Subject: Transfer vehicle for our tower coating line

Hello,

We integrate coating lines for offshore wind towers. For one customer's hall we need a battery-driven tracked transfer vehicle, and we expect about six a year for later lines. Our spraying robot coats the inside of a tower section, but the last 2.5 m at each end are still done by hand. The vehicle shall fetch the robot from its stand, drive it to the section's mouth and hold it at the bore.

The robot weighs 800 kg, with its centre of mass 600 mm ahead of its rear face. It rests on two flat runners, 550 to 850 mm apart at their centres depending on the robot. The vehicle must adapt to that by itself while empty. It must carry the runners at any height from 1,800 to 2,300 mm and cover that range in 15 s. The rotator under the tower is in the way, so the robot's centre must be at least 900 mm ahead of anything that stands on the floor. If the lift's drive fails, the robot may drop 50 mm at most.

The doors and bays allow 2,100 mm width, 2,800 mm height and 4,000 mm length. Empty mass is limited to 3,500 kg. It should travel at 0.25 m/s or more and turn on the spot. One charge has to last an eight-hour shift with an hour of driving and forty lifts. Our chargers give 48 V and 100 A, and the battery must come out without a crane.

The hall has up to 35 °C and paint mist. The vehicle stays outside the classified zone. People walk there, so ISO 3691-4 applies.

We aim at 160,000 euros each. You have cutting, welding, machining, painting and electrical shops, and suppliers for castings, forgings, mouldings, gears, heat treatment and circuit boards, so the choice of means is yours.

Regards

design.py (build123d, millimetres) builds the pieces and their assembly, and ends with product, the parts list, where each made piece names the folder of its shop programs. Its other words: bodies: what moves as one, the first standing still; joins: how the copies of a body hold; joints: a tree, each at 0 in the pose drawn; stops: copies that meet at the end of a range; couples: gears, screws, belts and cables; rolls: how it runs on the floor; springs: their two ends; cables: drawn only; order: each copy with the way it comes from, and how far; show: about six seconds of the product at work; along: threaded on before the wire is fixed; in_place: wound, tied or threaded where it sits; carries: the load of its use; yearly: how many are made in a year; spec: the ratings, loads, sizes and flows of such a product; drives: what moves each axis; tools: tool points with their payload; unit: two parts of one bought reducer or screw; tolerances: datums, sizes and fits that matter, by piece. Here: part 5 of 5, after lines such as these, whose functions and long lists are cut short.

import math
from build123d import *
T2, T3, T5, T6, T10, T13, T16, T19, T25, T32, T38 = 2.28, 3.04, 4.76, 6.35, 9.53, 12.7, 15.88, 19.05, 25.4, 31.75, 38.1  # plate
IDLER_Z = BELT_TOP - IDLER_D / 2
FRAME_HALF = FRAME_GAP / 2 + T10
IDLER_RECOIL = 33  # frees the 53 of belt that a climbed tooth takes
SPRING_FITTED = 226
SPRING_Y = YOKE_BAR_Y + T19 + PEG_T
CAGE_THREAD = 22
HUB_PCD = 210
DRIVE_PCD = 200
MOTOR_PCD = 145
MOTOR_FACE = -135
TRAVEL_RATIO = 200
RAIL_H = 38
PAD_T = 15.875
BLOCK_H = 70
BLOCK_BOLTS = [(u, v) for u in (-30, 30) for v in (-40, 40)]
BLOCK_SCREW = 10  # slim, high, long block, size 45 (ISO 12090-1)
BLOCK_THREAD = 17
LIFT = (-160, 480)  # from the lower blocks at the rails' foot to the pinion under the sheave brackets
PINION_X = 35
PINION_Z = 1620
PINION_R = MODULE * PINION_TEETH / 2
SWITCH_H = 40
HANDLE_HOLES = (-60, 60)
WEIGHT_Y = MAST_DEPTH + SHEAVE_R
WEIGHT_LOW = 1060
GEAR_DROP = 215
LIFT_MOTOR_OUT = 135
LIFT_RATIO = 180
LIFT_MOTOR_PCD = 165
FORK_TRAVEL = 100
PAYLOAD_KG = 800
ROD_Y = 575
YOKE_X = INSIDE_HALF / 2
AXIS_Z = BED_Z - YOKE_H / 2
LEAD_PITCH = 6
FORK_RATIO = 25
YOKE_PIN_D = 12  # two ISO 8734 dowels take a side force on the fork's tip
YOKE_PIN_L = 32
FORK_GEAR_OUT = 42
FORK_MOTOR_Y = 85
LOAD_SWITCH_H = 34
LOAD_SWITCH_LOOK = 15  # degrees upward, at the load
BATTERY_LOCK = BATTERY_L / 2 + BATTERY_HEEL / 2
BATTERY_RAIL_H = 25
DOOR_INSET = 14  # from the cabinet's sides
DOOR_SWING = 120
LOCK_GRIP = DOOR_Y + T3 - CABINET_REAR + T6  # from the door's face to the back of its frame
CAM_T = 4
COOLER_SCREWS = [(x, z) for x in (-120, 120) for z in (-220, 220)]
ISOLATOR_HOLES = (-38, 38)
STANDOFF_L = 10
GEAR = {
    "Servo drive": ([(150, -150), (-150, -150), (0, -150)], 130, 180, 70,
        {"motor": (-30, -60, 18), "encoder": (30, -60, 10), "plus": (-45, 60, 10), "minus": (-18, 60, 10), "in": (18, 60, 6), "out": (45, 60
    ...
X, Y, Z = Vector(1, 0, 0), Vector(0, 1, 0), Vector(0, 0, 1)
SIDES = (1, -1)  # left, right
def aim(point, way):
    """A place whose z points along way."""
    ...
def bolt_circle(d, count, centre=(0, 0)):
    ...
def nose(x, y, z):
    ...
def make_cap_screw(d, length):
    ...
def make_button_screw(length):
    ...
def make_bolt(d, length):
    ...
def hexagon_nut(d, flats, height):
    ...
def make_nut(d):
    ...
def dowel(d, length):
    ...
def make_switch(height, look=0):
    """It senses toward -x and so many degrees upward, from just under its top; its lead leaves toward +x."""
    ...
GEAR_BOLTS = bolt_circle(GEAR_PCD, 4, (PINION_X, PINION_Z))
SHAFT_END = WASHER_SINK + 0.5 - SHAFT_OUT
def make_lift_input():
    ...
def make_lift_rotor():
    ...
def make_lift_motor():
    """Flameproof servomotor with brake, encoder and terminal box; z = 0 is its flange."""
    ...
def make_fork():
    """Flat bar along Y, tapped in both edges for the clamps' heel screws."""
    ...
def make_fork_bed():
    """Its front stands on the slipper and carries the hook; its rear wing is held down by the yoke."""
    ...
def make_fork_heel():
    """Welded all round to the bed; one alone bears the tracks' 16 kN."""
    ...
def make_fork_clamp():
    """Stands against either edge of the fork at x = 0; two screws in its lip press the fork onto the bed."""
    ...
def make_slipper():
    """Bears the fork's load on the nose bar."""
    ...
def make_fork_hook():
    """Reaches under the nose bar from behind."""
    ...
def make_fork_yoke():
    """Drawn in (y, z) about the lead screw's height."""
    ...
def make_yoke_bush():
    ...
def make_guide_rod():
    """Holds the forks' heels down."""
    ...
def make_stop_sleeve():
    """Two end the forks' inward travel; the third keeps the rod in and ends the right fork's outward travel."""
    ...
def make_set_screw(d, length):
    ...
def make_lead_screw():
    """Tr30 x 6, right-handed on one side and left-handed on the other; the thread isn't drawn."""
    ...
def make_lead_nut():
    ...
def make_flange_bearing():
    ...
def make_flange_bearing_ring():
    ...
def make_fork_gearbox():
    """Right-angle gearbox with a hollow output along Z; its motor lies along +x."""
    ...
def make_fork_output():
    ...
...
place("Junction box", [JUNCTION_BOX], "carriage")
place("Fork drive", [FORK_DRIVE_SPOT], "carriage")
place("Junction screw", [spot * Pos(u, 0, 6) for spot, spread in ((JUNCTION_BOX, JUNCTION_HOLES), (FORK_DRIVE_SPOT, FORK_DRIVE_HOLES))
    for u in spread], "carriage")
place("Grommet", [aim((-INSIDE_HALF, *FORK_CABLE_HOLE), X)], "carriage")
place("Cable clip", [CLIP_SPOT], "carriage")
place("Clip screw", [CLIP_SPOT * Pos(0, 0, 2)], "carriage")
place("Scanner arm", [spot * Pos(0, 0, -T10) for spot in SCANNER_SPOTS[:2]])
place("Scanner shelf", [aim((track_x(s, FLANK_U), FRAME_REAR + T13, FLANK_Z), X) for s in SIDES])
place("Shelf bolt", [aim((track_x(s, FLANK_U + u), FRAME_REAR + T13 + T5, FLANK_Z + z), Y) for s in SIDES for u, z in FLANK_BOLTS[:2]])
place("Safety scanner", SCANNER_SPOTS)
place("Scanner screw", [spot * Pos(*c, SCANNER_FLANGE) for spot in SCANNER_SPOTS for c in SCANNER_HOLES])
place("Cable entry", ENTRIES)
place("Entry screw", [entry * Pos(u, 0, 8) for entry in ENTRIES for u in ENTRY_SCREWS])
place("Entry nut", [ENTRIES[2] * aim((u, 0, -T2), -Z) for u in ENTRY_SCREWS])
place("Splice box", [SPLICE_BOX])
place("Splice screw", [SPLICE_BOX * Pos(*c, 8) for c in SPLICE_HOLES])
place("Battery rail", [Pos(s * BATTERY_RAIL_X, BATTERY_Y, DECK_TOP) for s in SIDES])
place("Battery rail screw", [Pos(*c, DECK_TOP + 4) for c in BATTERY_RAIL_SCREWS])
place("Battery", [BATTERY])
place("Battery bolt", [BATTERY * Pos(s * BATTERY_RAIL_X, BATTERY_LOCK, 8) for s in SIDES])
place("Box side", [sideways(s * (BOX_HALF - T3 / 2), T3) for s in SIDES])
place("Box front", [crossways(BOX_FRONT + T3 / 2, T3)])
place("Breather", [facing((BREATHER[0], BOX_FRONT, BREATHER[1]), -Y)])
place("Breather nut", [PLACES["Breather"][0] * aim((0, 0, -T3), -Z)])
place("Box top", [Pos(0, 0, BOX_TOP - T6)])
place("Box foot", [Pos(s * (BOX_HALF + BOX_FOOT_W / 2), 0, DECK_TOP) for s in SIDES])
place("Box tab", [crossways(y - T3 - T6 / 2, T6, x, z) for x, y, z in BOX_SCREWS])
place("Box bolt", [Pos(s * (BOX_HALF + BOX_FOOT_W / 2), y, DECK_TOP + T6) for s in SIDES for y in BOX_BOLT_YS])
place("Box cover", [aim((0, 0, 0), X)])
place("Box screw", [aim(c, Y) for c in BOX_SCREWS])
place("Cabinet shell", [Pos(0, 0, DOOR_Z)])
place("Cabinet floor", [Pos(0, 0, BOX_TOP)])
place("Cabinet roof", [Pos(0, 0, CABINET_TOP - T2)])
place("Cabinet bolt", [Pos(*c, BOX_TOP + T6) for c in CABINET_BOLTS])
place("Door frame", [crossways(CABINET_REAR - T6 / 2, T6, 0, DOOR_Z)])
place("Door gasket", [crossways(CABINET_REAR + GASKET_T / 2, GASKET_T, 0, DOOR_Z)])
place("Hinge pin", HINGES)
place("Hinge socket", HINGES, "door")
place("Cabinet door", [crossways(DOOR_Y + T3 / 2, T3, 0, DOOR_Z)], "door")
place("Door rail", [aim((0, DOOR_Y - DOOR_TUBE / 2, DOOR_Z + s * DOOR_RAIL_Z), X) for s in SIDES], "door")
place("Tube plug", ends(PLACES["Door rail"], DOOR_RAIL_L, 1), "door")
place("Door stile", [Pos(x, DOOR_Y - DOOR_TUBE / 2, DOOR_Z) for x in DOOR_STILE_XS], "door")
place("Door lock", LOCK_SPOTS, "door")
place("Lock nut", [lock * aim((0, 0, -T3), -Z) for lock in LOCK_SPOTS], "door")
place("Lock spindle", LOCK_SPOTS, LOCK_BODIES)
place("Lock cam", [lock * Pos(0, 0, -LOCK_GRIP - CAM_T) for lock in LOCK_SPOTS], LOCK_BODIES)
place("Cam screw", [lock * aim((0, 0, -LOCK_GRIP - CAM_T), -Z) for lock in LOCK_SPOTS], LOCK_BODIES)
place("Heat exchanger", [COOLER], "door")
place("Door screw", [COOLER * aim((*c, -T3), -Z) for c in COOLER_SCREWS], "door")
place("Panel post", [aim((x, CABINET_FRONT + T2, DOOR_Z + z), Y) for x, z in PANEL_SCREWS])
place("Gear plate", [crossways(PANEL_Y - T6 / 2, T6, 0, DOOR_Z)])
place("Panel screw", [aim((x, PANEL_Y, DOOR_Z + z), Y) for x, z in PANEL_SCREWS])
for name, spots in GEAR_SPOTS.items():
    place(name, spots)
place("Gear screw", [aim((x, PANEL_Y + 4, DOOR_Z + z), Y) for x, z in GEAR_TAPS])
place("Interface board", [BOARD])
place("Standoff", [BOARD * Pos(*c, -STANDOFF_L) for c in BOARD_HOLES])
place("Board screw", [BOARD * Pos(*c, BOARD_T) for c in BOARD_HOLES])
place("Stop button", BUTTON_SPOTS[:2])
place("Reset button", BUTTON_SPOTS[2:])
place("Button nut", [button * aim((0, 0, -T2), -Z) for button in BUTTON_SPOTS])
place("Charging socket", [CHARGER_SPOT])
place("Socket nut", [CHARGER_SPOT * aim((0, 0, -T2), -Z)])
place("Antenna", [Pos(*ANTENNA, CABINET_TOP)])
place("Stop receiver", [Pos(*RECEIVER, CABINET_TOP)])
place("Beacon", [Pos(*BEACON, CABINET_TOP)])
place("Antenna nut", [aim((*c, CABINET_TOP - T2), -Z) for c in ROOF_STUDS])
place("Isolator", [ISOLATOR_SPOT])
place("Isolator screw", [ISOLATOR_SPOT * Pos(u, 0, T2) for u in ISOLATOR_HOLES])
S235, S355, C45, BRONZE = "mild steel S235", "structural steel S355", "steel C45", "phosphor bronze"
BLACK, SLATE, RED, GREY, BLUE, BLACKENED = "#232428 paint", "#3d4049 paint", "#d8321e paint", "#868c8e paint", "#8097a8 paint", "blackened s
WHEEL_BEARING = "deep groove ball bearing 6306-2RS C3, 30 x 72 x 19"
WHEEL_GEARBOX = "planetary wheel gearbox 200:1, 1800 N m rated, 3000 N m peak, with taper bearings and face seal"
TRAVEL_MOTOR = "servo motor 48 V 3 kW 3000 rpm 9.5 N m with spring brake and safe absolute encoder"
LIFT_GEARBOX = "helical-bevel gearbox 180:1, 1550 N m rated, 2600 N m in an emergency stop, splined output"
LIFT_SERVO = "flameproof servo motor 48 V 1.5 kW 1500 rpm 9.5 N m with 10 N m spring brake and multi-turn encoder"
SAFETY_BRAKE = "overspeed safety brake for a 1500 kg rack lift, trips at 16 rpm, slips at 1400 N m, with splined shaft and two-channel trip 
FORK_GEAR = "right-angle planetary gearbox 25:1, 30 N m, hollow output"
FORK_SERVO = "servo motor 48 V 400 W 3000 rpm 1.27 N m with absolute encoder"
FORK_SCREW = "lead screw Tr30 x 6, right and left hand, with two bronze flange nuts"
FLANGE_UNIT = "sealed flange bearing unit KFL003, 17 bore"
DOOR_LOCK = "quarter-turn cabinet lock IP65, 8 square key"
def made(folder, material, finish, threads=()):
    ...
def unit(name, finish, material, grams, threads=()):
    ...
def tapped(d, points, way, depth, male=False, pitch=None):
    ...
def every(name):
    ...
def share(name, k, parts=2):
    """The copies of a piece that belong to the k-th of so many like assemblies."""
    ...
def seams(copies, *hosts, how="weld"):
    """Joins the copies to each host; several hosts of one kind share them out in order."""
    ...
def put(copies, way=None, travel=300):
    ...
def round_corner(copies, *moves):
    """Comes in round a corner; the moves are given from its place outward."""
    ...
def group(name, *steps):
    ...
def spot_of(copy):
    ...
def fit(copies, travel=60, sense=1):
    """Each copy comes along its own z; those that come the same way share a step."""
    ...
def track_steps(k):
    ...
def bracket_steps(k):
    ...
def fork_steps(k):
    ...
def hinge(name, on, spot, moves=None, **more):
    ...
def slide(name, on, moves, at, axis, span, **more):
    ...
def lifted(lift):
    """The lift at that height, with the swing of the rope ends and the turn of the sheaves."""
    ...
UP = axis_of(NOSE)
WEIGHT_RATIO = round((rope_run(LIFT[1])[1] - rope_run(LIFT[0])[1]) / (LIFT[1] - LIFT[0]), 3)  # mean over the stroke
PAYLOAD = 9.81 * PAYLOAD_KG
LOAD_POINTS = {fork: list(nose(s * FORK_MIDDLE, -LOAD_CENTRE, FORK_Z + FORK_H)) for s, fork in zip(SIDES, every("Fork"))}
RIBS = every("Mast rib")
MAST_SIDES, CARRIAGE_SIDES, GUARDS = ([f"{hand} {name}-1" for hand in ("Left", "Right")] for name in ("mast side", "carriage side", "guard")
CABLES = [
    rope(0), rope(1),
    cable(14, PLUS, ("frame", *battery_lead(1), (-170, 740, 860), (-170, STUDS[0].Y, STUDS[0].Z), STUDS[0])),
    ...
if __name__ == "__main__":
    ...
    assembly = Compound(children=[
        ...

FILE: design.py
        *placed("Pinion bolt", make_bolt(16, 35)),  # Pinion bolt
        PLACES["Lift motor"][0] * make_lift_motor(),  # Lift motor-1
        *placed("Lift motor screw", make_cap_screw(10, 25)),  # Lift motor screw
        PLACES["Lift rotor"][0] * make_lift_rotor(),  # Lift rotor-1
        PLACES["Lift input"][0] * make_lift_input(),  # Lift input-1
        *placed("Fork", make_fork()),  # Fork
        *placed("Fork bed", make_fork_bed()),  # Fork bed
        *placed("Fork heel", make_fork_heel()),  # Fork heel
        *placed("Fork clamp", make_fork_clamp()),  # Fork clamp
        *placed("Clamp bolt", make_cap_screw(10, 70)),  # Clamp bolt
        *placed("Clamp screw", make_cap_screw(8, 35)),  # Clamp screw
        *placed("Clamp nut", make_nut(8)),  # Clamp nut
        *placed("Heel screw", make_cap_screw(8, 55)),  # Heel screw
        *placed("Slipper", make_slipper()),  # Slipper
        *placed("Slipper screw", make_cap_screw(6, 25)),  # Slipper screw
        *placed("Fork hook", make_fork_hook()),  # Fork hook
        *placed("Hook bolt", make_bolt(10, 30)),  # Hook bolt
        *placed("Fork yoke", make_fork_yoke()),  # Fork yoke
        *placed("Yoke bolt", make_bolt(10, 30)),  # Yoke bolt
        *placed("Yoke pin", dowel(YOKE_PIN_D, YOKE_PIN_L)),  # Yoke pin
        *placed("Yoke bush", make_yoke_bush()),  # Yoke bush
        PLACES["Left lead nut"][0] * make_lead_nut(),  # Left lead nut-1
        PLACES["Right lead nut"][0] * make_lead_nut(),  # Right lead nut-1
        *placed("Lead nut screw", make_cap_screw(5, 20)),  # Lead nut screw
        PLACES["Guide rod"][0] * make_guide_rod(),  # Guide rod-1
        *placed("Stop sleeve", make_stop_sleeve()),  # Stop sleeve
        *placed("Sleeve screw", make_set_screw(8, 8)),  # Sleeve screw
        PLACES["Lead screw"][0] * make_lead_screw(),  # Lead screw-1
        *placed("Flange bearing", make_flange_bearing()),  # Flange bearing
        *placed("Flange bearing ring", make_flange_bearing_ring()),  # Flange bearing ring
        *placed("Flange bearing screw", make_cap_screw(6, 16)),  # Flange bearing screw
        PLACES["Fork gearbox"][0] * make_fork_gearbox(),  # Fork gearbox-1
        *placed("Fork gearbox screw", make_cap_screw(5, 16)),  # Fork gearbox screw
        PLACES["Fork output"][0] * make_fork_output(),  # Fork output-1
        PLACES["Fork input"][0] * make_fork_input(),  # Fork input-1
        PLACES["Fork motor"][0] * make_fork_motor(),  # Fork motor-1
        PLACES["Fork rotor"][0] * make_fork_rotor(),  # Fork rotor-1
        *placed("Fork motor screw", make_cap_screw(5, 16)),  # Fork motor screw
        *placed("Proximity switch", make_switch(SWITCH_H)),  # Proximity switch
        *placed("Load switch", make_switch(LOAD_SWITCH_H, LOAD_SWITCH_LOOK)),  # Load switch
        *placed("Switch screw", make_cap_screw(4, 20)),  # Switch screw
        *placed("Rangefinder", make_rangefinder()),  # Rangefinder
        *placed("Rangefinder screw", make_cap_screw(5, 12)),  # Rangefinder screw
        PLACES["Rim sensor"][0] * make_rim_sensor(),  # Rim sensor-1
        PLACES["Junction box"][0] * make_junction_box(),  # Junction box-1
        PLACES["Fork drive"][0] * make_fork_drive(),  # Fork drive-1
        *placed("Junction screw", make_cap_screw(5, 16)),  # Junction screw
        PLACES["Grommet"][0] * make_grommet(),  # Grommet-1
        PLACES["Cable clip"][0] * make_cable_clip(),  # Cable clip-1
        PLACES["Clip screw"][0] * make_cap_screw(5, 10),  # Clip screw-1
        *placed("Scanner arm", make_scanner_arm()),  # Scanner arm
        *placed("Scanner shelf", make_scanner_shelf()),  # Scanner shelf
        *placed("Shelf bolt", make_bolt(8, 16)),  # Shelf bolt
        *placed("Safety scanner", make_scanner()),  # Safety scanner
        *placed("Scanner screw", make_cap_screw(5, 12)),  # Scanner screw
        *placed("Cable entry", make_cable_entry()),  # Cable entry
        *placed("Entry screw", make_cap_screw(6, 16)),  # Entry screw
        *placed("Entry nut", make_nut(6)),  # Entry nut
        PLACES["Splice box"][0] * make_splice_box(),  # Splice box-1
        *placed("Splice screw", make_cap_screw(6, 16)),  # Splice screw
        *placed("Battery rail", make_battery_rail()),  # Battery rail
        *placed("Battery rail screw", make_cap_screw(8, 12)),  # Battery rail screw
        PLACES["Battery"][0] * make_battery(),  # Battery-1
        *placed("Battery bolt", make_bolt(8, 20)),  # Battery bolt
        *placed("Box side", make_box_side()),  # Box side
        PLACES["Box front"][0] * make_box_front(),  # Box front-1
        PLACES["Breather"][0] * make_breather(),  # Breather-1
        PLACES["Breather nut"][0] * hexagon_nut(16, 22, 5),  # Breather nut-1
        PLACES["Box top"][0] * make_box_top(),  # Box top-1
        *placed("Box foot", make_box_foot()),  # Box foot
        *placed("Box tab", make_box_tab()),  # Box tab
        *placed("Box bolt", make_bolt(8, 16)),  # Box bolt
        PLACES["Box cover"][0] * make_box_cover(),  # Box cover-1
        *placed("Box screw", make_button_screw(10)),  # Box screw
        PLACES["Cabinet shell"][0] * make_cabinet_shell(),  # Cabinet shell-1
        PLACES["Cabinet floor"][0] * make_cabinet_floor(),  # Cabinet floor-1
        PLACES["Cabinet roof"][0] * make_cabinet_roof(),  # Cabinet roof-1
        *placed("Cabinet bolt", make_bolt(6, 16)),  # Cabinet bolt
        PLACES["Door frame"][0] * make_door_frame(),  # Door frame-1
        PLACES["Door gasket"][0] * make_door_gasket(),  # Door gasket-1
        *placed("Hinge pin", make_hinge_pin()),  # Hinge pin
        *placed("Hinge socket", make_hinge_socket()),  # Hinge socket
        PLACES["Cabinet door"][0] * make_cabinet_door(),  # Cabinet door-1
        *placed("Door rail", make_door_rail()),  # Door rail
        *placed("Door stile", make_door_stile()),  # Door stile
        *placed("Tube plug", make_tube_plug()),  # Tube plug
        *placed("Door lock", make_door_lock()),  # Door lock
        *placed("Lock nut", hexagon_nut(22, 27, 6)),  # Lock nut
        *placed("Lock spindle", make_lock_spindle()),  # Lock spindle
        *placed("Lock cam", make_lock_cam()),  # Lock cam
        *placed("Cam screw", make_cap_screw(5, 8)),  # Cam screw
        PLACES["Heat exchanger"][0] * make_heat_exchanger(),  # Heat exchanger-1
        *placed("Door screw", make_button_screw(12)),  # Door screw
        *placed("Panel post", make_panel_post()),  # Panel post
        PLACES["Gear plate"][0] * make_gear_plate(),  # Gear plate-1
        *placed("Panel screw", make_cap_screw(6, 16)),  # Panel screw
        *placed("Servo drive", make_control_gear("Servo drive")),  # Servo drive
        PLACES["Feed block"][0] * make_control_gear("Feed block"),  # Feed block-1
        PLACES["Main fuse"][0] * make_control_gear("Main fuse"),  # Main fuse-1
        PLACES["Contactor"][0] * make_control_gear("Contactor"),  # Contactor-1
        PLACES["Bus block"][0] * make_control_gear("Bus block"),  # Bus block-1
        PLACES["Converter"][0] * make_control_gear("Converter"),  # Converter-1
        PLACES["Controller"][0] * make_control_gear("Controller"),  # Controller-1
        PLACES["Safety relay"][0] * make_control_gear("Safety relay"),  # Safety relay-1
        *placed("Gear screw", make_cap_screw(5, 10)),  # Gear screw
        PLACES["Interface board"][0] * make_interface_board(),  # Interface board-1
        *placed("Standoff", make_standoff()),  # Standoff
        *placed("Board screw", make_cap_screw(3, 6)),  # Board screw
        *placed("Stop button", make_stop_button()),  # Stop button
        PLACES["Reset button"][0] * make_reset_button(),  # Reset button-1
        *placed("Button nut", hexagon_nut(22, 27, 6)),  # Button nut
        PLACES["Charging socket"][0] * make_charging_socket(),  # Charging socket-1
        PLACES["Socket nut"][0] * hexagon_nut(40, 50, 7),  # Socket nut-1

        PLACES["Antenna"][0] * make_antenna(),  # Antenna-1
        PLACES["Stop receiver"][0] * make_stop_receiver(),  # Stop receiver-1
        PLACES["Beacon"][0] * make_beacon(),  # Beacon-1
        *placed("Antenna nut", hexagon_nut(16, 22, 5)),  # Antenna nut
        PLACES["Isolator"][0] * make_isolator(),  # Isolator-1
        *placed("Isolator screw", make_button_screw(12)),  # Isolator screw
    ])

product = {
    "name": "Tracked transfer vehicle for a tower-painting robot",
    "yearly": 6,
    "pieces": {
        "Track belt": unit("antistatic rubber track belt 280 x 60 x 72, steel cords and cores", "#4a4140 rubber", "rubber NR", 72000),
        "Outer track plate": made("outer_track_plate", S355, BLACK),
        "Inner track plate": made("inner_track_plate", S355, BLACK),
        "Track top": made("track_top", S355, BLACK),
        "Track end": made("track_end", S355, BLACK),
        "Abutment": made("abutment", S355, BLACK, tapped(20, [(0, 0, 0)], Z, T19)),
        "Spring guard": made("spring_guard", S355, BLACK),
        "Track gusset": made("track_gusset", S355, BLACK),
        "Carrier post": made("carrier_post", S355, BLACK),
        "Drive plate": made("drive_plate", S355, BLACK),
        "Roller": made("roller", C45, BLACK),
        "Roller axle": made("roller_axle", C45, BLACKENED),
        "Axle washer": unit("large washer ISO 7093 size 12", BLACKENED, "steel", 22),
        "Axle bolt": {"bought": "ISO4017 M12x25"},
        "Idler": made("idler", C45, BLACK),
        "Idler axle": made("idler_axle", C45, BLACKENED),
        "Tension arm": made("tension_arm", S355, BLACK),
        "Tension bar": made("tension_bar", S355, BLACK),
        "Slider": made("slider", BRONZE, "bronze"),
        "Idler bolt": {"bought": "ISO10642 M12x30"},
        "Slider bolt": {"bought": "ISO10642 M12x20"},
        "Spring peg": made("spring_peg", S355, BLACK),
        "Track spring": made("track_spring", "spring steel", BLACKENED),
        "Spring cup": made("spring_cup", C45, BLACKENED),
        "Cage screw": unit("shoulder screw ISO 7379 20 x 50, M16, grade 12.9", BLACKENED, "steel", 225,
            tapped(16, [(0, 0, 0)], -Z, CAGE_THREAD, male=True)),
        "Tension screw": {"bought": "ISO4017 M20x200", "finish": BLACKENED},
        "Tension nut": {"bought": "ISO4032 M20", "finish": BLACKENED},
        "Wheel gearbox": unit(WHEEL_GEARBOX, BLACK, "ductile iron", 20000,
            tapped(12, [(*c, -FRAME_HALF) for c in bolt_circle(DRIVE_PCD, 8)], Z, 22)
            + tapped(8, [(*c, MOTOR_FACE) for c in bolt_circle(MOTOR_PCD, 4)], Z, 18)),
        "Wheel hub": unit(WHEEL_GEARBOX, BLACK, "ductile iron", 21000, tapped(12, [(*c, -T25 / 2) for c in bolt_circle(HUB_PCD, 8)], -Z, 20)),
        "Wheel input": unit(WHEEL_GEARBOX, "steel", "steel", 2000),
        "Travel motor": unit(TRAVEL_MOTOR, BLACK, "aluminium", 11000),
        "Travel rotor": unit(TRAVEL_MOTOR, "steel", "steel", 4000),
        "Sprocket": made("sprocket", "wear steel 450 HB", BLACK),
        "Sprocket bolt": {"bought": "ISO4017 M12x40"},
        "Wheel gearbox screw": {"bought": "ISO4762 M12x50"},
        "Travel motor screw": {"bought": "ISO4762 M8x25"},
        "Cross tube": made("cross_tube", S355, SLATE),
        "Front tube": made("front_tube", S355, SLATE),
        "Front sill": made("front_sill", S355, SLATE),
        "Middle sill": made("middle_sill", S355, SLATE),
        "Rear sill": made("rear_sill", S355, SLATE),
        "Tube cap": made("tube_cap", S355, BLACK),
        "Sill cap": made("sill_cap", S355, SLATE),
        "Track pad": made("track_pad", S355, BLACK),
        "Tie plate": made("tie_plate", S355, BLACK),
        "Deck": made("deck", S355, SLATE),
        "Pad bolt": {"bought": "ISO4017 M20x30"},
        "Tie bolt": {"bought": "ISO4017 M12x35"},
        "Tie nut": {"bought": "ISO4032 M12"},
        "Base plate": made("base_plate", S355, BLACK),
        "Pedestal wall": made("pedestal_wall", S355, BLACK),
        "Pedestal side": made("pedestal_side", S355, BLACK),
        "Pedestal rib": made("pedestal_rib", S355, BLACK),
        "Pedestal flange": made("pedestal_flange", S355, BLACK),
        "Base bolt": {"bought": "ISO4017 M20x50"},
        "Dowel": unit("hardened dowel pin ISO 8734, 16 m6 x 28", "steel", "steel", 43),
        "Base nut": {"bought": "ISO4032 M20"},
        "Mast foot": made("mast_foot", S355, SLATE),
        # Their ends stand out under the pedestal's flange.
        "Foot bolt": {"bought": "ISO4017 M16x50"},
        "Mast wall": made("mast_wall", S355, SLATE),
        "Left mast side": made("left_mast_side", S355, SLATE),
        "Right mast side": made("right_mast_side", S355, SLATE),
        "Mast cap": made("mast_cap", S355, SLATE),
        "Mast rib": made("mast_rib", S355, SLATE),
        "Buffer shelf": made("buffer_shelf", S355, SLATE),
        "Shelf gusset": made("shelf_gusset", S355, SLATE),
        "Side shelf": made("side_shelf", S355, SLATE),
        "Buffer lug": made("buffer_lug", S355, SLATE),
        "Bracket ledge": made("bracket_ledge", S355, SLATE),
        "Buffer": unit("polyurethane buffer 40 x 20, 90 Shore A, with M8 stud", "#c8c8c0 plastic", "TPU", 45, tapped(8, [(0, 0, 0)], -Z, 10, male=True)),
        "Rail pad": made("rail_pad", S355, SLATE),
        "Rail": unit("linear guide rail size 45, 1334 long", "steel", "bearing steel 100Cr6", 13900),
        "Rail screw": {"bought": "ISO4762 M12x35"},
        "Guide block": unit("linear guide block size 45, long, with wipers", "steel", "bearing steel 100Cr6", 3600,
            tapped(BLOCK_SCREW, [(*c, BLOCK_H) for c in BLOCK_BOLTS], -Z, BLOCK_THREAD)),
        "Rack pad": made("rack_pad", S355, SLATE),
        "Rack": made("rack", C45, BLACKENED),
        "Rack screw": {"bought": "ISO4762 M10x50"},
        "Left guard": made("left_guard", S355, SLATE),
        "Right guard": made("right_guard", S355, SLATE),
        "Guard floor": made("guard_floor", S355, SLATE),
        "Guard cover": made("guard_cover", S355, SLATE),
        "Guard screw": {"bought": "ISO7380 M6x8"},
        "Handle": unit("bow handle, 120 centres, M6", "black plastic", "PA6-GF30", 50, tapped(6, [(u, 0, 0) for u in HANDLE_HOLES], Z, 12)),
        "Handle screw": {"bought": "ISO7380 M6x12"},
        "Bracket plate": made("bracket_plate", S355, SLATE),
        "Bracket shelf": made("bracket_shelf", S355, SLATE),
        "Bracket rib": made("bracket_rib", S355, SLATE),
        "Sheave cheek": made("sheave_cheek", S355, SLATE),
        "Bracket bolt": {"bought": "ISO4017 M10x25"},
        "Sheave": made("sheave", C45, BLACK),
        "Sheave pin": made("sheave_pin", C45, BLACKENED),
        "Pin washer": unit("large washer ISO 7093 size 12", "zinc steel", "steel", 22),
        "Pin bolt": {"bought": "ISO4017 M12x25"},
        "Hood mount": made("hood_mount", S355, BLACK),
        "Hood side": made("hood_side", S355, BLACK),
        "Hood roof": made("hood_roof", S355, BLACK),
        "Hood boss": made("hood_boss", S355, BLACK),
        "Hood bolt": {"bought": "ISO4017 M8x16"},
        "Boss bolt": {"bought": "ISO4017 M8x20", "finish": BLACKENED},
        "Counterweight": made("counterweight", S235, SLATE),
        "Weight shoe": made("weight_shoe", "acetal (POM)", "white plastic"),
        "Shoe washer": unit("large washer ISO 7093 size 8", "zinc steel", "steel", 6),
        "Shoe screw": {"bought": "ISO4762 M8x25"},
        "Rope stud": unit("swaged stud terminal M16 for 10 mm wire rope", "zinc steel", "steel", 260, tapped(16, [(0, 0, 0)], -Z, 30, male=True)),
        "Bearing outer": unit(WHEEL_BEARING, "steel", "bearing steel 100Cr6", 235),
        "Bearing inner": unit(WHEEL_BEARING, "steel", "bearing steel 100Cr6", 115),
        "Bearing spacer": made("bearing_spacer", C45, BLACKENED),
        "Sheave bearing outer": {"bought": "BEARING 6205"},
        "Sheave bearing inner": {"bought": "BEARING 6205"},
        "Sheave spacer": made("sheave_spacer", C45, BLACKENED),
        "Carriage back": made("carriage_back", S355, RED),
        "Left carriage side": made("left_carriage_side", S355, RED),
        "Right carriage side": made("right_carriage_side", S355, RED),
        "Nose bar": made("nose_bar", S355, RED),
        "Nose tie": made("nose_tie", S355, RED),
        "Middle tie": made("middle_tie", S355, RED),
        "Rod socket": made("rod_socket", S355, RED),
        "Rope lug": made("rope_lug", S355, RED),
        "Striker": made("striker", S355, RED),
        "Pinion guard": made("pinion_guard", S355, RED),
        "Pinion shield": made("pinion_shield", S355, RED),
        "Safety brake": unit(SAFETY_BRAKE, BLACK, "steel", 11000),
        "Safety shaft": unit(SAFETY_BRAKE, "steel", "steel", 2500, tapped(16, [(0, 0, SHAFT_END)], Z, 36)),
        "Safety brake bolt": {"bought": "ISO4017 M12x30", "finish": BLACKENED},
        "Rope bolt": {"bought": "ISO4017 M12x55"},
        "Rope nut": {"bought": "ISO7040 M12"},
        "Turnbuckle": unit("eye turnbuckle with thimble and two clips for 10 mm wire rope", BLACKENED, "steel", 900),
        "Cheek": made("cheek", S355, RED),
        "Cheek flange": made("cheek_flange", S355, RED),
        "Cheek gusset": made("cheek_gusset", S355, RED),
        "Block screw": {"bought": "ISO4762 M10x30", "finish": RED},
        "Cheek screw": {"bought": "ISO4762 M12x35", "finish": RED},
        "Cheek bolt": {"bought": "ISO4762 M10x25", "finish": RED},
        "Lift gearbox": unit(LIFT_GEARBOX, BLUE, "cast iron", 48000,
            tapped(10, [(u, -GEAR_DROP, LIFT_MOTOR_OUT + v) for u, v in bolt_circle(LIFT_MOTOR_PCD, 4)], Y, 15)),
        "Lift gearbox bolt": {"bought": "ISO4017 M12x35"},
        "Lift output": unit(LIFT_GEARBOX, "steel", "steel", 9000, tapped(16, [(0, 0, SHAFT_END)], Z, 36)),
        "Pinion": made("pinion", "case-hardening steel 16MnCr5", BLACKENED),
        "Pinion washer": made("pinion_washer", C45, BLACKENED),
        "Pinion bolt": {"bought": "ISO4017 M16x35"},
        "Lift motor": unit(LIFT_SERVO, BLUE, "aluminium", 19000),
        "Lift motor screw": {"bought": "ISO4762 M10x25"},
        "Lift rotor": unit(LIFT_SERVO, "steel", "steel", 5000),
        "Lift input": unit(LIFT_GEARBOX, "steel", "steel", 2000),
        "Fork": made("fork", S355, RED),
        "Fork bed": made("fork_bed", S355, RED),
        "Fork heel": made("fork_heel", S355, RED),
        "Fork clamp": made("fork_clamp", S355, BLACK),
        "Clamp bolt": {"bought": "ISO4762 M10x70"},
        "Clamp screw": {"bought": "ISO4762 M8x35"},
        "Clamp nut": {"bought": "ISO4032 M8"},
        "Heel screw": {"bought": "ISO4762 M8x55"},
        "Slipper": made("slipper", BRONZE, "bronze"),
        "Slipper screw": {"bought": "ISO4762 M6x25"},
        "Fork hook": made("fork_hook", S355, RED),
        "Hook bolt": {"bought": "ISO4017 M10x30"},
        "Fork yoke": made("fork_yoke", S355, BLACK),
        "Yoke bolt": {"bought": "ISO4017 M10x30"},
        "Yoke pin": unit("hardened dowel pin ISO 8734, 12 m6 x 32", "steel", "steel", 28),
        "Yoke bush": made("yoke_bush", BRONZE, "bronze"),
        "Left lead nut": unit(FORK_SCREW, "bronze", "phosphor bronze", 450),
        "Right lead nut": unit(FORK_SCREW, "bronze", "phosphor bronze", 450),
        "Lead nut screw": {"bought": "ISO4762 M5x20"},
        "Guide rod": made("guide_rod", "hardened shaft steel", "steel"),
        "Stop sleeve": made("stop_sleeve", C45, BLACKENED),
        "Sleeve screw": {"bought": "ISO4026 M8x8"},
        "Lead screw": unit(FORK_SCREW, BLACKENED, "steel C45", 3200),
        "Flange bearing": unit(FLANGE_UNIT, BLACK, "zinc", 90),
        "Flange bearing ring": unit(FLANGE_UNIT, "steel", "bearing steel 100Cr6", 50),
        "Flange bearing screw": {"bought": "ISO4762 M6x16"},
        "Fork gearbox": unit(FORK_GEAR, BLACK, "aluminium", 1200,
            tapped(5, [(FORK_MOTOR_Y, u, FORK_GEAR_OUT + v) for u, v in bolt_circle(70, 4)], -X, 12)),
        "Fork gearbox screw": {"bought": "ISO4762 M5x16"},
        "Fork output": unit(FORK_GEAR, "steel", "steel", 300),
        "Fork input": unit(FORK_GEAR, "steel", "steel", 180),
        "Fork motor": unit(FORK_SERVO, BLACK, "aluminium", 1000),
        "Fork rotor": unit(FORK_SERVO, "steel", "steel", 450),
        "Fork motor screw": {"bought": "ISO4762 M5x16"},
        "Proximity switch": unit("flush inductive proximity switch 24 V, 4 mm range, side sensing", "black plastic", "PBT-GF30", 40),
        "Load switch": unit("photoelectric switch 24 V, 600 mm range, with background suppression", "black plastic", "PBT-GF30", 45),
        "Switch screw": {"bought": "ISO4762 M4x20"},
        "Rangefinder": unit("laser distance sensor 24 V 2 W, 10 m range", "stainless steel", "stainless steel 304", 420),
        "Rangefinder screw": {"bought": "ISO4762 M5x12"},
        "Rim sensor": unit("ultrasonic sensor 24 V 1 W with M6 stud", "stainless steel", "stainless steel 304", 80,
            tapped(6, [(0, 0, 0)], -Z, 6, male=True)),
        "Junction box": unit("fieldbus junction box 24 V, eight M12 ports", "black plastic", "PA6-GF30", 380),
        "Fork drive": unit("decentral servo drive IP67, 48 V, 12 A rated, 30 A peak, two-channel safe torque off", "black paint", "aluminium", 750),
        "Junction screw": {"bought": "ISO4762 M5x16"},
        "Grommet": unit("push-in rubber grommet for a 10 mm cable in a 20 mm hole", "black rubber", "rubber EPDM", 5),
        "Cable clip": unit("rubber-lined P-clip for a 14 mm cable, M5", "zinc steel", "steel", 12),
        "Clip screw": {"bought": "ISO4762 M5x10"},
        "Scanner arm": made("scanner_arm", S355, BLACK),
        "Scanner shelf": made("scanner_shelf", S355, BLACK),
        "Shelf bolt": {"bought": "ISO4017 M8x16"},
        "Safety scanner": unit("safety laser scanner 24 V 4 W, 275 degrees, 3 m protective field, eight switched field sets", BLACK, "aluminium", 670),
        "Scanner screw": {"bought": "ISO4762 M5x12"},
        "Cable entry": unit("split cable entry plate with six rubber grommets and strain relief", "black rubber", "rubber EPDM", 70),
        "Entry screw": {"bought": "ISO4762 M6x16"},
        "Entry nut": {"bought": "ISO4032 M6"},
        "Splice box": unit("terminal box 48 V 80 A with three glands and a keyed hybrid socket", GREY, "aluminium", 700),
        "Splice screw": {"bought": "ISO4762 M6x16"},
        "Battery rail": unit("battery roller track, 360 long, with end hook", "zinc steel", "steel", 1900,
            tapped(8, [(0, BATTERY_LOCK, BATTERY_RAIL_H)], -Z, 18)),
        "Battery rail screw": {"bought": "ISO4762 M8x12"},
        "Battery": unit("LiFePO4 battery pack 48 V 300 Ah with BMS protection, thermistors and CAN port", "#2f4f7f paint", "steel", 118000),
        "Battery bolt": {"bought": "ISO4017 M8x20"},
        "Box side": made("box_side", S355, BLACK),
        "Box front": made("box_front", S355, BLACK),
        "Breather": unit("membrane vent plug M16 x 1.5", "grey plastic", "PA6", 7, tapped(16, [(0, 0, 0)], -Z, 10, male=True, pitch=1.5)),
        "Breather nut": unit("panel nut M16 x 1.5", "brass", "brass C360", 8, tapped(16, [(0, 0, 0)], Z, 5, pitch=1.5)),
        "Box top": made("box_top", S355, BLACK),
        "Box foot": made("box_foot", S355, BLACK),
        "Box tab": made("box_tab", S355, BLACK),
        "Box bolt": {"bought": "ISO4017 M8x16"},
        "Box cover": made("box_cover", S355, BLACK),
        "Box screw": {"bought": "ISO7380 M6x10"},
        "Cabinet shell": made("cabinet_shell", S235, GREY),
        "Cabinet floor": made("cabinet_floor", S235, GREY),
        "Cabinet roof": made("cabinet_roof", S235, GREY),
        "Cabinet bolt": {"bought": "ISO4017 M6x16"},
        "Door frame": made("door_frame", S235, GREY),
        "Door gasket": made("door_gasket", "foam", "black rubber"),
        "Hinge pin": unit("weld-on lift-off hinge 14 x 70 with stop, pin half", GREY, "steel", 95),
        "Hinge socket": unit("weld-on lift-off hinge 14 x 70 with stop, socket half", GREY, "steel", 65),
        "Cabinet door": made("cabinet_door", S235, GREY),
        "Door rail": made("door_rail", S235, GREY),
        "Door stile": made("door_stile", S235, GREY),
        "Tube plug": unit("end plug for square tube 25.4 x 2", "black plastic", "HDPE", 3),
        "Door lock": unit(DOOR_LOCK, "chrome", "zinc", 25, tapped(22, [(0, 0, 0)], -Z, 11, male=True, pitch=1.5)),
        "Lock nut": unit("panel nut M22 x 1.5", "zinc steel", "steel", 12, tapped(22, [(0, 0, 0)], Z, 6, pitch=1.5)),
        "Lock spindle": unit(DOOR_LOCK, "chrome", "zinc", 16, tapped(5, [(0, 0, -LOCK_GRIP - CAM_T)], Z, 11)),
        "Lock cam": unit("cam for a quarter-turn lock, 35 long", "zinc steel", "steel", 23),
        "Cam screw": {"bought": "ISO4762 M5x8"},
        "Heat exchanger": unit("air-to-air heat exchanger for cabinets, 17.5 W/K, IP54, with two fans 24 V 36 W", GREY, "aluminium", 9000,
            tapped(6, [(*c, 0) for c in COOLER_SCREWS], Z, 12)),
        "Door screw": {"bought": "ISO7380 M6x12"},
        "Panel post": made("panel_post", S235, GREY),
        "Gear plate": made("gear_plate", "aluminium 5052-H32", "aluminium"),
        "Panel screw": {"bought": "ISO4762 M6x16"},
        "Servo drive": unit("servo drive 48 V, 80 A rated, 200 A peak, safe torque off, safe speed output", "black paint", "aluminium", 1900),
        "Feed block": unit("terminal block 48 V 40 A with a keyed hybrid socket", "grey plastic", "PA6-GF30", 220),
        "Main fuse": unit("fuse holder 58 V with 250 A fuse, and fused taps of 10 A and 125 A", "black plastic", "PBT-GF30", 250),
        "Contactor": unit("DC contactor 48 V 250 A with mirror contact and precharge resistor, coil 24 V 5 W", "black plastic", "PBT-GF30", 650),
        "Bus block": unit("two-pole distribution terminal block 250 A with branch fuses", "grey plastic", "PA6-GF30", 600),
        "Converter": unit("DC-DC converter 48 V to 24 V 10 A", "aluminium", "aluminium", 750),
        "Controller": unit("vehicle controller 24 V 20 W with navigation computer, inclinometer and radio", "grey paint", "aluminium", 1400),
        "Safety relay": unit("programmable safety controller 24 V 6 W, 24 safe inputs, two speed inputs, field-set outputs, two monitored outputs 6 A",
            "yellow plastic", "PC", 750),
        "Gear screw": {"bought": "ISO4762 M5x10"},
        "Interface board": made("interface_board", "FR4", "green"),
        "Standoff": unit("hexagon spacer M3 x 10, male and female", "brass", "brass C360", 2,
            tapped(3, [(0, 0, 0)], -Z, 5, male=True) + tapped(3, [(0, 0, STANDOFF_L)], -Z, 7)),
        "Board screw": {"bought": "ISO4762 M3x6"},
        "Stop button": unit("emergency stop button 22 mm, two break contacts 24 V", "red plastic", "PA6", 90,
            tapped(22, [(0, 0, 0)], -Z, 12, male=True, pitch=1.5)),
        "Reset button": unit("push button 22 mm, one make contact 24 V", "blue plastic", "PA6", 45,
            tapped(22, [(0, 0, 0)], -Z, 12, male=True, pitch=1.5)),
        "Button nut": unit("panel nut M22 x 1.5", "black plastic", "PA6", 4, tapped(22, [(0, 0, 0)], Z, 6, pitch=1.5)),
        "Charging socket": unit("sealed charging socket 48 V 100 A with two pilot break contacts, data pins and cap, M40 panel thread", "black plastic",
            "PA6-GF30", 180, tapped(40, [(0, 0, 0)], -Z, 14, male=True, pitch=1.5)),
        "Socket nut": unit("panel nut M40 x 1.5", "black plastic", "PA6", 9, tapped(40, [(0, 0, 0)], Z, 7, pitch=1.5)),
        "Antenna": unit("stub antenna 2.4 GHz with M16 stud", "grey plastic", "ASA", 45, tapped(16, [(0, 0, 0)], -Z, 16, male=True, pitch=1.5)),
        "Stop receiver": unit("radio emergency stop receiver 24 V 2 W, two channels and a reset output, with M16 stud", "grey plastic", "ASA", 220,
            tapped(16, [(0, 0, 0)], -Z, 16, male=True, pitch=1.5)),
        "Beacon": unit("flashing beacon with sounder 24 V 4 W, with M16 stud", "orange plastic", "PC", 180,
            tapped(16, [(0, 0, 0)], -Z, 16, male=True, pitch=1.5)),
        "Antenna nut": unit("panel nut M16 x 1.5", "brass", "brass C360", 8, tapped(16, [(0, 0, 0)], Z, 5, pitch=1.5)),
        "Isolator": unit("battery isolator switch 48 V 300 A", "red plastic", "PA6-GF30", 380,
            tapped(6, [(u, 0, 0) for u in ISOLATOR_HOLES], -Z, 12)),
        "Isolator screw": {"bought": "ISO7380 M6x12"},
    },
    "bodies": {
        body: [copy for name in PLACES for copy, on in zip(every(name), CARRIED_BY[name]) if on == body]
        for body in dict.fromkeys(body for bodies in CARRIED_BY.values() for body in bodies)
    },
    # All welds are MAG fillets; the sheet boxes are TIG seam-welded. Screws from M8 up are grade 10.9, and all are set with threadlocker.
    "joins": [
        *seams("Inner track plate", "Track top", "Track end", "Abutment", "Drive plate"),
        *seams("Outer track plate", "Track top", "Track end", "Abutment"), *seams("Drive plate", "Track end"),

        *seams("Abutment", "Track top"), *seams("Spring guard", "Track top", "Outer track plate"), *seams(every("Track gusset")[:4], "Spring guard"),
        *seams(every("Track gusset")[:4:2], "Track top"), *seams(every("Track gusset")[1:4:2], "Outer track plate"),
        *seams("Scanner arm", ["Front tube-1", "Rear sill-1"]),
        *seams("Carrier post", ["Outer track plate-1", "Inner track plate-1", "Outer track plate-2", "Inner track plate-2"]),
        *seams("Tension arm", "Tension bar"), *seams("Spring peg", "Tension bar"),
        *seams("Bearing outer", every("Roller") + every("Idler"), how="press"), *seams("Sheave bearing outer", "Sheave", how="press"),
        *seams("Front sill", "Front tube", "Cross tube-1", "Deck"), *seams("Middle sill", "Cross tube-1", "Cross tube-2", "Deck"),
        *seams("Rear sill", "Cross tube-2", "Deck"), *seams("Cross tube", "Deck"),
        *seams("Tube cap", "Cross tube"), *seams("Sill cap", "Rear sill"), *seams("Track pad", "Cross tube"), *seams("Tie plate", "Front tube"),
        *seams(every("Track gusset")[4:], "Cross tube-2", share("Track pad", 1)),
        *seams("Dowel", "Base plate", how="press"), *seams("Pedestal wall", "Base plate", "Pedestal flange"),
        *seams("Pedestal side", "Base plate", "Pedestal wall-1", "Pedestal wall-2", "Pedestal flange"),
        *seams("Pedestal rib", "Base plate", "Pedestal wall-1"),
        *seams("Mast wall", "Mast foot", "Mast cap"), *seams(MAST_SIDES, "Mast foot", "Mast wall-1", "Mast wall-2", "Mast cap"),
        *seams(RIBS, "Mast foot"), *seams(RIBS[:5], "Mast wall-1"),
        *seams(RIBS[6:8] + RIBS[9:], MAST_SIDES), *seams([RIBS[5], RIBS[8]], "Mast wall-1"),
        *seams("Buffer shelf", "Mast wall-1", [RIBS[3], RIBS[1]], [RIBS[4], RIBS[0]]),
        *seams("Shelf gusset", "Mast wall-1", "Buffer shelf"), *seams("Side shelf", MAST_SIDES),
        *seams("Buffer lug", "Mast wall-1"), *seams("Rail pad", ["Mast wall-1", "Mast wall-1", *MAST_SIDES]), *seams("Rack pad", "Mast wall-1"),
        *seams(GUARDS, "Mast wall-2", "Guard floor"), *seams("Hood mount", "Mast cap"), *seams("Bracket ledge", "Mast wall-1"),
        *seams("Bracket shelf", "Bracket plate"), *seams("Bracket rib", "Bracket plate", "Bracket shelf"), *seams("Sheave cheek", "Bracket shelf"),
        *seams("Hood side", "Hood roof"),
        *seams(CARRIAGE_SIDES, "Carriage back", "Nose bar", "Nose tie", "Middle tie"), *seams("Rod socket", "Left carriage side"),
        *seams("Rope lug", "Nose bar"), *seams("Striker", "Carriage back"),
        *seams(["Pinion guard-1", "Pinion shield-1"], "Carriage back"),
        *seams("Fork heel", "Fork bed"), *seams("Yoke pin", "Fork bed", how="press"),
        *seams("Cheek flange", "Cheek"), *seams("Cheek gusset", "Cheek", "Cheek flange"), *seams("Yoke bush", "Fork yoke", how="press"),
        *seams(["Fork output-1", *every("Flange bearing ring")], "Lead screw", how="press"),
        *seams("Lift input", "Lift rotor", how="press"), *seams("Fork input", "Fork rotor", how="press"),
        *seams("Box side", "Box front", "Box top", "Box foot"), *seams("Box front", "Box top"), *seams("Box tab", "Box side"),
        *seams(["Cabinet floor-1", "Cabinet roof-1", "Door frame-1", *every("Panel post")], "Cabinet shell"),
        *seams("Door gasket", "Door frame", how="glue"), *seams("Hinge pin", "Cabinet shell"), *seams("Hinge socket", "Cabinet door"),
        *seams("Door rail", "Cabinet door"), *seams("Door stile", "Cabinet door", "Door rail-1", "Door rail-2"),  # stitched to the sheet
        *seams("Tube plug", "Door rail", how="press"),
        *seams("Grommet", "Right carriage side", how="press"),
    ],
    "joints": [
        *[hinge(f"{hand} track", "frame", aim(drive.position, X), f"{hand} sprocket") for hand, drive in zip(HANDS, WHEEL_DRIVES)],
        slide("lift", "frame", "carriage", (0, -PAD_T - RAIL_H, PINION_Z), Z, LIFT),
        *[slide(fork, "carriage", fork, nose(s * YOKE_X, ROD_Y, AXIS_Z), X * s, (-FORK_TRAVEL, FORK_TRAVEL)) for s, fork in zip(SIDES, FORKS)],
        *[hinge(body, "frame", aim(motor.position, X)) for body, motor in zip(each("rotor"), TRAVEL_MOTORS)],
        *[hinge(body, "frame", hub) for body, hub in zip(ROLLER_BODIES, ROLLERS)],
        # The tension screws and their cups stand with the frame, as set; they take up IDLER_TAKE_UP and go back IDLER_RETRACT
        *[slide(body, "frame", body, hub.position, Y, (0, IDLER_RECOIL), holds_by="load") for body, hub in zip(each("tensioner"), IDLERS)],
        *[hinge(body, on, hub) for body, on, hub in zip(each("idler"), each("tensioner"), IDLERS)],
        hinge("pinion", "carriage", GEARBOX), hinge("safety pinion", "carriage", SAFETY), hinge("lift rotor", "carriage", LIFT_MOTOR),
        hinge("fork screw", "carriage", PLACES["Lead screw"][0]), hinge("fork rotor", "carriage", FORK_MOTOR),
        *[hinge(body, "frame", aim(hub.position, X)) for body, hub in zip(SHEAVE_BODIES, SHEAVES)],
        slide("counterweight", "frame", "counterweight", (0, WEIGHT_Y, WEIGHT_LOW), Z, (WEIGHT_RATIO * LIFT[1], WEIGHT_RATIO * LIFT[0])),
        *[hinge(body, "carriage", aim(eye.position, X), slack=True, holds_by="load") for body, eye in zip(each("rope end"), PLACES["Turnbuckle"])],
        hinge("door", "frame", aim(HINGES[0].position, -Z), range=[0, DOOR_SWING], after=dict.fromkeys(LOCK_BODIES, 90), lifts_off=True,
            holds_by=["Lock cam-1", "Door frame-1"]),
        *[hinge(body, "door", lock, holds_by=[cam, "Door frame-1"]) for body, lock, cam in zip(LOCK_BODIES, LOCK_SPOTS, every("Lock cam"))],
    ],
    "stops": [
        {"joint": "lift", "at": LIFT[0], "between": ["Striker-1", "Buffer-1"]},
        {"joint": "lift", "at": LIFT[1], "between": ["Striker-1", "Buffer-3"]},
        {"joint": "door", "at": DOOR_SWING, "between": ["Hinge socket-1", "Hinge pin-1"]},
        *[{"joint": fork, "at": -FORK_TRAVEL, "between": [f"Fork yoke-{n}", f"Stop sleeve-{n}"]} for n, fork in enumerate(FORKS, 1)],
        *[{"joint": fork, "at": FORK_TRAVEL, "between": [yoke, stop]}
            for fork, yoke, stop in zip(FORKS, every("Fork yoke"), ("Rod socket-1", "Stop sleeve-3"))],
        *[{"joint": body, "at": at, "between": [f"Spring peg-{n}", f"{stop}-{n}"]}
            for n, body in enumerate(each("tensioner"), 1) for at, stop in ((0, "Cage screw"), (IDLER_RECOIL, "Spring cup"))],
    ],
    "couples": [
        *[{"follows": f"{hand} rotor", "drive": f"{hand} track", "ratio": -TRAVEL_RATIO, "between": [f"Wheel input-{n}", f"Wheel hub-{n}"],
            "unit": True} for n, hand in enumerate(HANDS, 1)],
        *[{"follows": f"{hand} idler", "drive": f"{hand} track", "between": [f"Idler-{n}", f"Sprocket-{n}"], "belt": f"Track belt-{n}"}
            for n, hand in enumerate(HANDS, 1)],
        *[{"follows": body, "drive": f"{hand} track", "between": [roller, f"Sprocket-{k + 1}"], "belt": f"Track belt-{k + 1}"}
            for k, hand in enumerate(HANDS) for body, roller in zip([b for b in ROLLER_BODIES if b.startswith(hand)], share("Roller", k))],
        *[{"follows": body, "drive": "lift", "ratio": math.degrees(1 / PINION_R), "between": [pinion, "Rack-1"]}
            for body, pinion in zip(PINION_BODIES, every("Pinion"))],
        {"follows": "lift rotor", "drive": "pinion", "ratio": LIFT_RATIO, "between": ["Lift input-1", "Lift output-1"], "unit": True},
        {"follows": "counterweight", "drive": "lift", "ratio": WEIGHT_RATIO, "cable": True},
        {"follows": "fork screw", "drive": "left fork", "ratio": 360 / LEAD_PITCH, "between": ["Lead screw-1", "Left lead nut-1"], "unit": True},
        {"follows": "right fork", "drive": "fork screw", "ratio": LEAD_PITCH / 360, "between": ["Right lead nut-1", "Lead screw-1"], "unit": True},
        {"follows": "fork rotor", "drive": "fork screw", "ratio": FORK_RATIO, "between": ["Fork input-1", "Fork output-1"], "unit": True},
    ],
    "springs": [{"copy": f"Track spring-{n}", "from": ["frame", [track_x(s), SPRING_Y + SPRING_FITTED, IDLER_Z]],
        "to": [body, [track_x(s), SPRING_Y, IDLER_Z]]} for n, (s, body) in enumerate(zip(SIDES, each("tensioner")), 1)],
    "rolls": {"along": [0, -1, 0], "wheels": [[f"{hand} track", f"Sprocket-{n}"] for n, hand in enumerate(HANDS, 1)]},
    # Travel: 9.5 N m x 200 x 0.8. Lift: 960 N m rated and 1440 at peak on a 60 mm pitch radius, of the 1540 that the motor and its gearbox give.
    # Forks: 30 N m into a 6 mm lead at 25 per cent, for two nuts; they are spaced empty, and the load switches lock this axis.
    # Overload: the lift's drive weighs by its torque, and stops at 110 per cent of the payload, or when set-down takes 1.5 kN off the carriage.
    "drives": [
        *[{"joint": f"{hand} track", "by": [f"Travel motor-{n}", f"Travel rotor-{n}"], "rated": 1500, "peak": 2700, "speed": 90, "brake": True}
            for n, hand in enumerate(HANDS, 1)],
        {"joint": "lift", "by": ["Lift motor-1", "Lift rotor-1"], "rated": 16000, "peak": 24000, "speed": 50, "brake": True},
        {"joint": "left fork", "by": ["Fork motor-1", "Fork rotor-1"], "rated": 3000, "peak": 6000, "speed": 10},
    ],
    "tools": [{"on": fork, "at": at, "payload_kg": PAYLOAD_KG / 2} for fork, at in LOAD_POINTS.items()],
    "carries": [{"on": every("Fork"), "newtons": PAYLOAD}],
    # each bed is bolted to its yoke, and the pedestal to its deck, and the dowel holes are reamed through both
    "tolerances": {"together": [["Fork yoke", "Fork bed"], ["Deck", "Base plate"]]},
    "cables": CABLES,
    "order": [
        group("centre frame", put("Cross tube-1"), put("Front sill", Z), put("Middle sill", Z), put("Front tube", -Y), put("Cross tube-2", Y),
            put("Rear sill", Y), fit("Tube cap"), fit("Sill cap"), put("Track pad", -Z),
            put(every("Track gusset")[4:], Z), put("Tie plate-1", X), put("Tie plate-2", -X), put("Scanner arm", -Z), put("Deck", Z)),
        put("@centre frame"),
        *[step for k, s in enumerate(SIDES) for step in (track_steps(k), put(f"@{HANDS[k]} track", X * s, 700))],
        *fit("Pad bolt"), *fit("Tie bolt"), *fit("Tie nut", 20),
        {"put": every("Track belt"), "in_place": "wound"},
        put(every("Safety scanner")[:2], -Z, 100), put("Safety scanner-3", X), put("Safety scanner-4", -X), *fit("Scanner screw", 30),
        put(every("Cable entry")[:2], -Z, 100), *fit(every("Entry screw")[:4], 30),
        group("pedestal", put("Base plate"), put("Pedestal wall", Z, 400), put("Pedestal side", Z, 400), put("Pedestal rib", -Y, 400),
            put("Pedestal flange", Z)),
        put("@pedestal", Z), put("Dowel", Z, 60), *fit("Base bolt", 450), *fit("Base nut"),
        put("Battery rail", Z), *fit("Battery rail screw"),
        group("cabinet", put("Cabinet shell"), put("Panel post", Y, 400), put("Cabinet floor", Y, 400), put("Cabinet roof", Y, 400),
            put("Door frame", Y), put("Hinge pin", X, 60), put("Door gasket", Y),
            group("gear plate", put("Gear plate"), put([copy for name in GEAR for copy in every(name)], Y, 150), fit("Gear screw"), fit("Standoff"),
                fit("Interface board"), fit("Board screw")),
            put("@gear plate", Y, 400), fit("Panel screw"),
            [round_corner(copy, Z * 40, X * math.copysign(50, -spot_of(copy).position.X), Y * 300)
                for copy in every("Cable entry")[3:] + every("Entry screw")[6:]],
            round_corner("Isolator", X * 80, Y * 300), fit("Isolator screw"), fit("Stop button"), fit("Reset button"), fit("Button nut"),
            fit("Antenna"), fit("Stop receiver"), fit("Beacon"), fit("Antenna nut", 30),
            fit("Charging socket", 80), round_corner("Socket nut", X * 70, Y * 300), fit("Cable entry-3"), fit(every("Entry screw")[4:6]),
            round_corner("Entry nut", X * 40, Y * 300)),
        group("battery box", put("Box front"), put("Box side", Y, 500), put("Box tab", Y), put("Box top", Z), put("Box foot", -Z), put("@cabinet", Z),
            round_corner("Cabinet bolt", Z * 45, Y * 400), fit("Breather"), fit("Breather nut")),
        put("@battery box", Z, 500), *fit("Box bolt"), put("Battery", Y, 500), *fit("Battery bolt", 30),
        group("box cover", put("Box cover"), fit(share("Handle", 1)), fit(share("Handle screw", 1), 30)), put("@box cover", Y), *fit("Box screw"),
        put("Splice box", Z, 200), *fit("Splice screw", 100),
        group("mast", put("Mast foot"), put("Mast wall", Z), put("Left mast side", X), put("Right mast side", -X), put("Mast cap", Z),
            put("Mast rib", Z), put("Buffer shelf", -Y), put("Shelf gusset", -Y), put("Side shelf", Z),
            put("Buffer lug", -Y), put("Bracket ledge", -Y), fit("Rail pad"), fit("Rack pad"), put(GUARDS, Y), put("Guard floor", Y),
            put("Hood mount", Z), fit("Buffer", 30), fit("Rail"), fit("Rail screw"), fit("Rack", 100), fit("Rack screw", 80),
            fit(every("Proximity switch")[:2]), fit(every("Switch screw")[:4])),
        put("@mast", Z, 800), *fit("Foot bolt"), put(every("Guide block")[::2], Z, 1300), put(every("Guide block")[1::2], Z, 800),
        group("carriage", put("Carriage back"), put(CARRIAGE_SIDES, -Y), put("Middle tie", -Z), put("Nose tie", -Z), put("Nose bar", UP),
            put("Rod socket", -X, 60), put("Rope lug", UP), put("Striker", Y), put("Pinion shield", Y), put("Pinion guard", Y)),
        put("@carriage", -Y), *fit("Block screw", 50),
        group("safety brake", put(["Safety brake-1", "Safety shaft-1"]), put("Pinion-2", Y, 100), fit("Pinion washer-2"), fit("Pinion bolt-2")),
        put("@safety brake", -Y, 120), *fit("Safety brake bolt"),
        group("lift drive", put(["Lift gearbox-1", "Lift output-1", "Lift input-1"]), put("Pinion-1", Y, 100),
            fit("Pinion washer-1"), fit("Pinion bolt-1"), put(["Lift motor-1", "Lift rotor-1"], -Z, 100), fit("Lift motor screw", 260)),
        put("@lift drive", -Y, 120), *[round_corner(bolt, Y * -38, X * math.copysign(90, x - PINION_X))
            for bolt, (x, _) in zip(every("Lift gearbox bolt"), GEAR_BOLTS)],
        *[step for k, s in enumerate(SIDES)
            for step in (group(f"{HANDS[k]} cheek", put(f"Cheek-{k + 1}"), put(f"Cheek flange-{k + 1}", X * s), put(share("Cheek gusset", k), X * s)),
            put(f"@{HANDS[k]} cheek", X * s))],
        *fit("Cheek bolt"), *fit("Cheek screw"),
        group("positioner", put(["Lead screw-1", "Left lead nut-1", "Right lead nut-1"]),
            [step for k, s in enumerate(SIDES)
                for step in (group(f"{HANDS[k]} yoke", put(f"Fork yoke-{k + 1}"), fit(share("Yoke bush", k))), put(f"@{HANDS[k]} yoke", X * s),
                put([f"Flange bearing-{k + 1}", f"Flange bearing ring-{k + 1}"], X * s, 100))],
            [round_corner(screw, X * -30 * s, (spot_of(screw).position - nut.position).cross(X).cross(X) * -4)
                for k, (s, nut) in enumerate(zip(SIDES, NUTS)) for screw in share("Lead nut screw", k)]),
        put("Proximity switch-3", UP), round_corner(share("Switch screw", 2, 5), X * 50, UP * 300),
        put("@positioner", UP), *fit("Flange bearing screw", 25), *[put(sleeve, UP) for sleeve in every("Stop sleeve")], put("Guide rod", -X, 760),
        *fit("Sleeve screw"),
        put(["Fork gearbox-1", "Fork output-1", "Fork input-1"], -X, 100), *fit("Fork gearbox screw"), *fit(["Fork motor-1", "Fork rotor-1"], 60, -1),
        *fit("Fork motor screw", 200),
        *fit("Junction box"), *fit("Fork drive"), *fit("Junction screw"),
        *fit("Rangefinder"), *fit("Rangefinder screw"), *fit("Rim sensor"),
        *fit("Grommet", 30), *fit("Cable clip", 30), *fit("Clip screw", 30),
        put("Turnbuckle", UP), *fit("Rope bolt"), *fit("Rope nut", 25), *fork_steps(0), *fork_steps(1),
        group("counterweight", put("Counterweight"), fit("Weight shoe"), fit("Shoe washer", 20), fit("Shoe screw"), fit("Rope stud")),
        put("@counterweight", Z, 1300),
        *[step for k in range(len(BRACKETS)) for step in bracket_steps(k)], *fit("Bracket bolt", 40),
        group("guard cover", put("Guard cover"), fit(share("Handle", 0)), fit(share("Handle screw", 0), 30)), put("@guard cover", Y, 100),
        *fit("Guard screw"),
        group("hood", put("Hood roof"), put("Hood side-1", X), put("Hood side-2", -X)), put("@hood", Z), *fit("Hood boss"), *fit("Hood bolt"),
        *fit("Boss bolt"),
        group("door", put("Cabinet door"), put("Door rail", -Y), put("Door stile", -Y), put("Hinge socket", Y), fit("Tube plug", 20),
            fit("Heat exchanger"), fit("Door screw"), *[fit(list(lock)) for lock in zip(every("Door lock"), every("Lock spindle"))], fit("Lock nut"),
            put("Lock cam", -Y, 30), fit("Cam screw")),
        round_corner("@door", Z * 22, X * DOOR_INSET, Y * 300),
    ],
    "show": [
        {"move": {**lifted(LIFT[0]), "left fork": -FORK_TRAVEL}, "seconds": 1},
        {"move": {"roll": 700}, "seconds": 1.5},
        {"move": {"left fork": 60}, "seconds": 0.8},
        {"move": lifted(LIFT[1]), "seconds": 1.5},
        {"move": {"roll": 0}, "seconds": 1.2},
        {"move": {**lifted(0), "left fork": 0}, "seconds": 1},
    ],
    "spec": {
        "grams": 3000000,
        "volts": 48,
        "loads": [{"on": fork, "newtons": PAYLOAD / 2, "way": [0, 0, -1], "at": at} for fork, at in LOAD_POINTS.items()],
    },
}
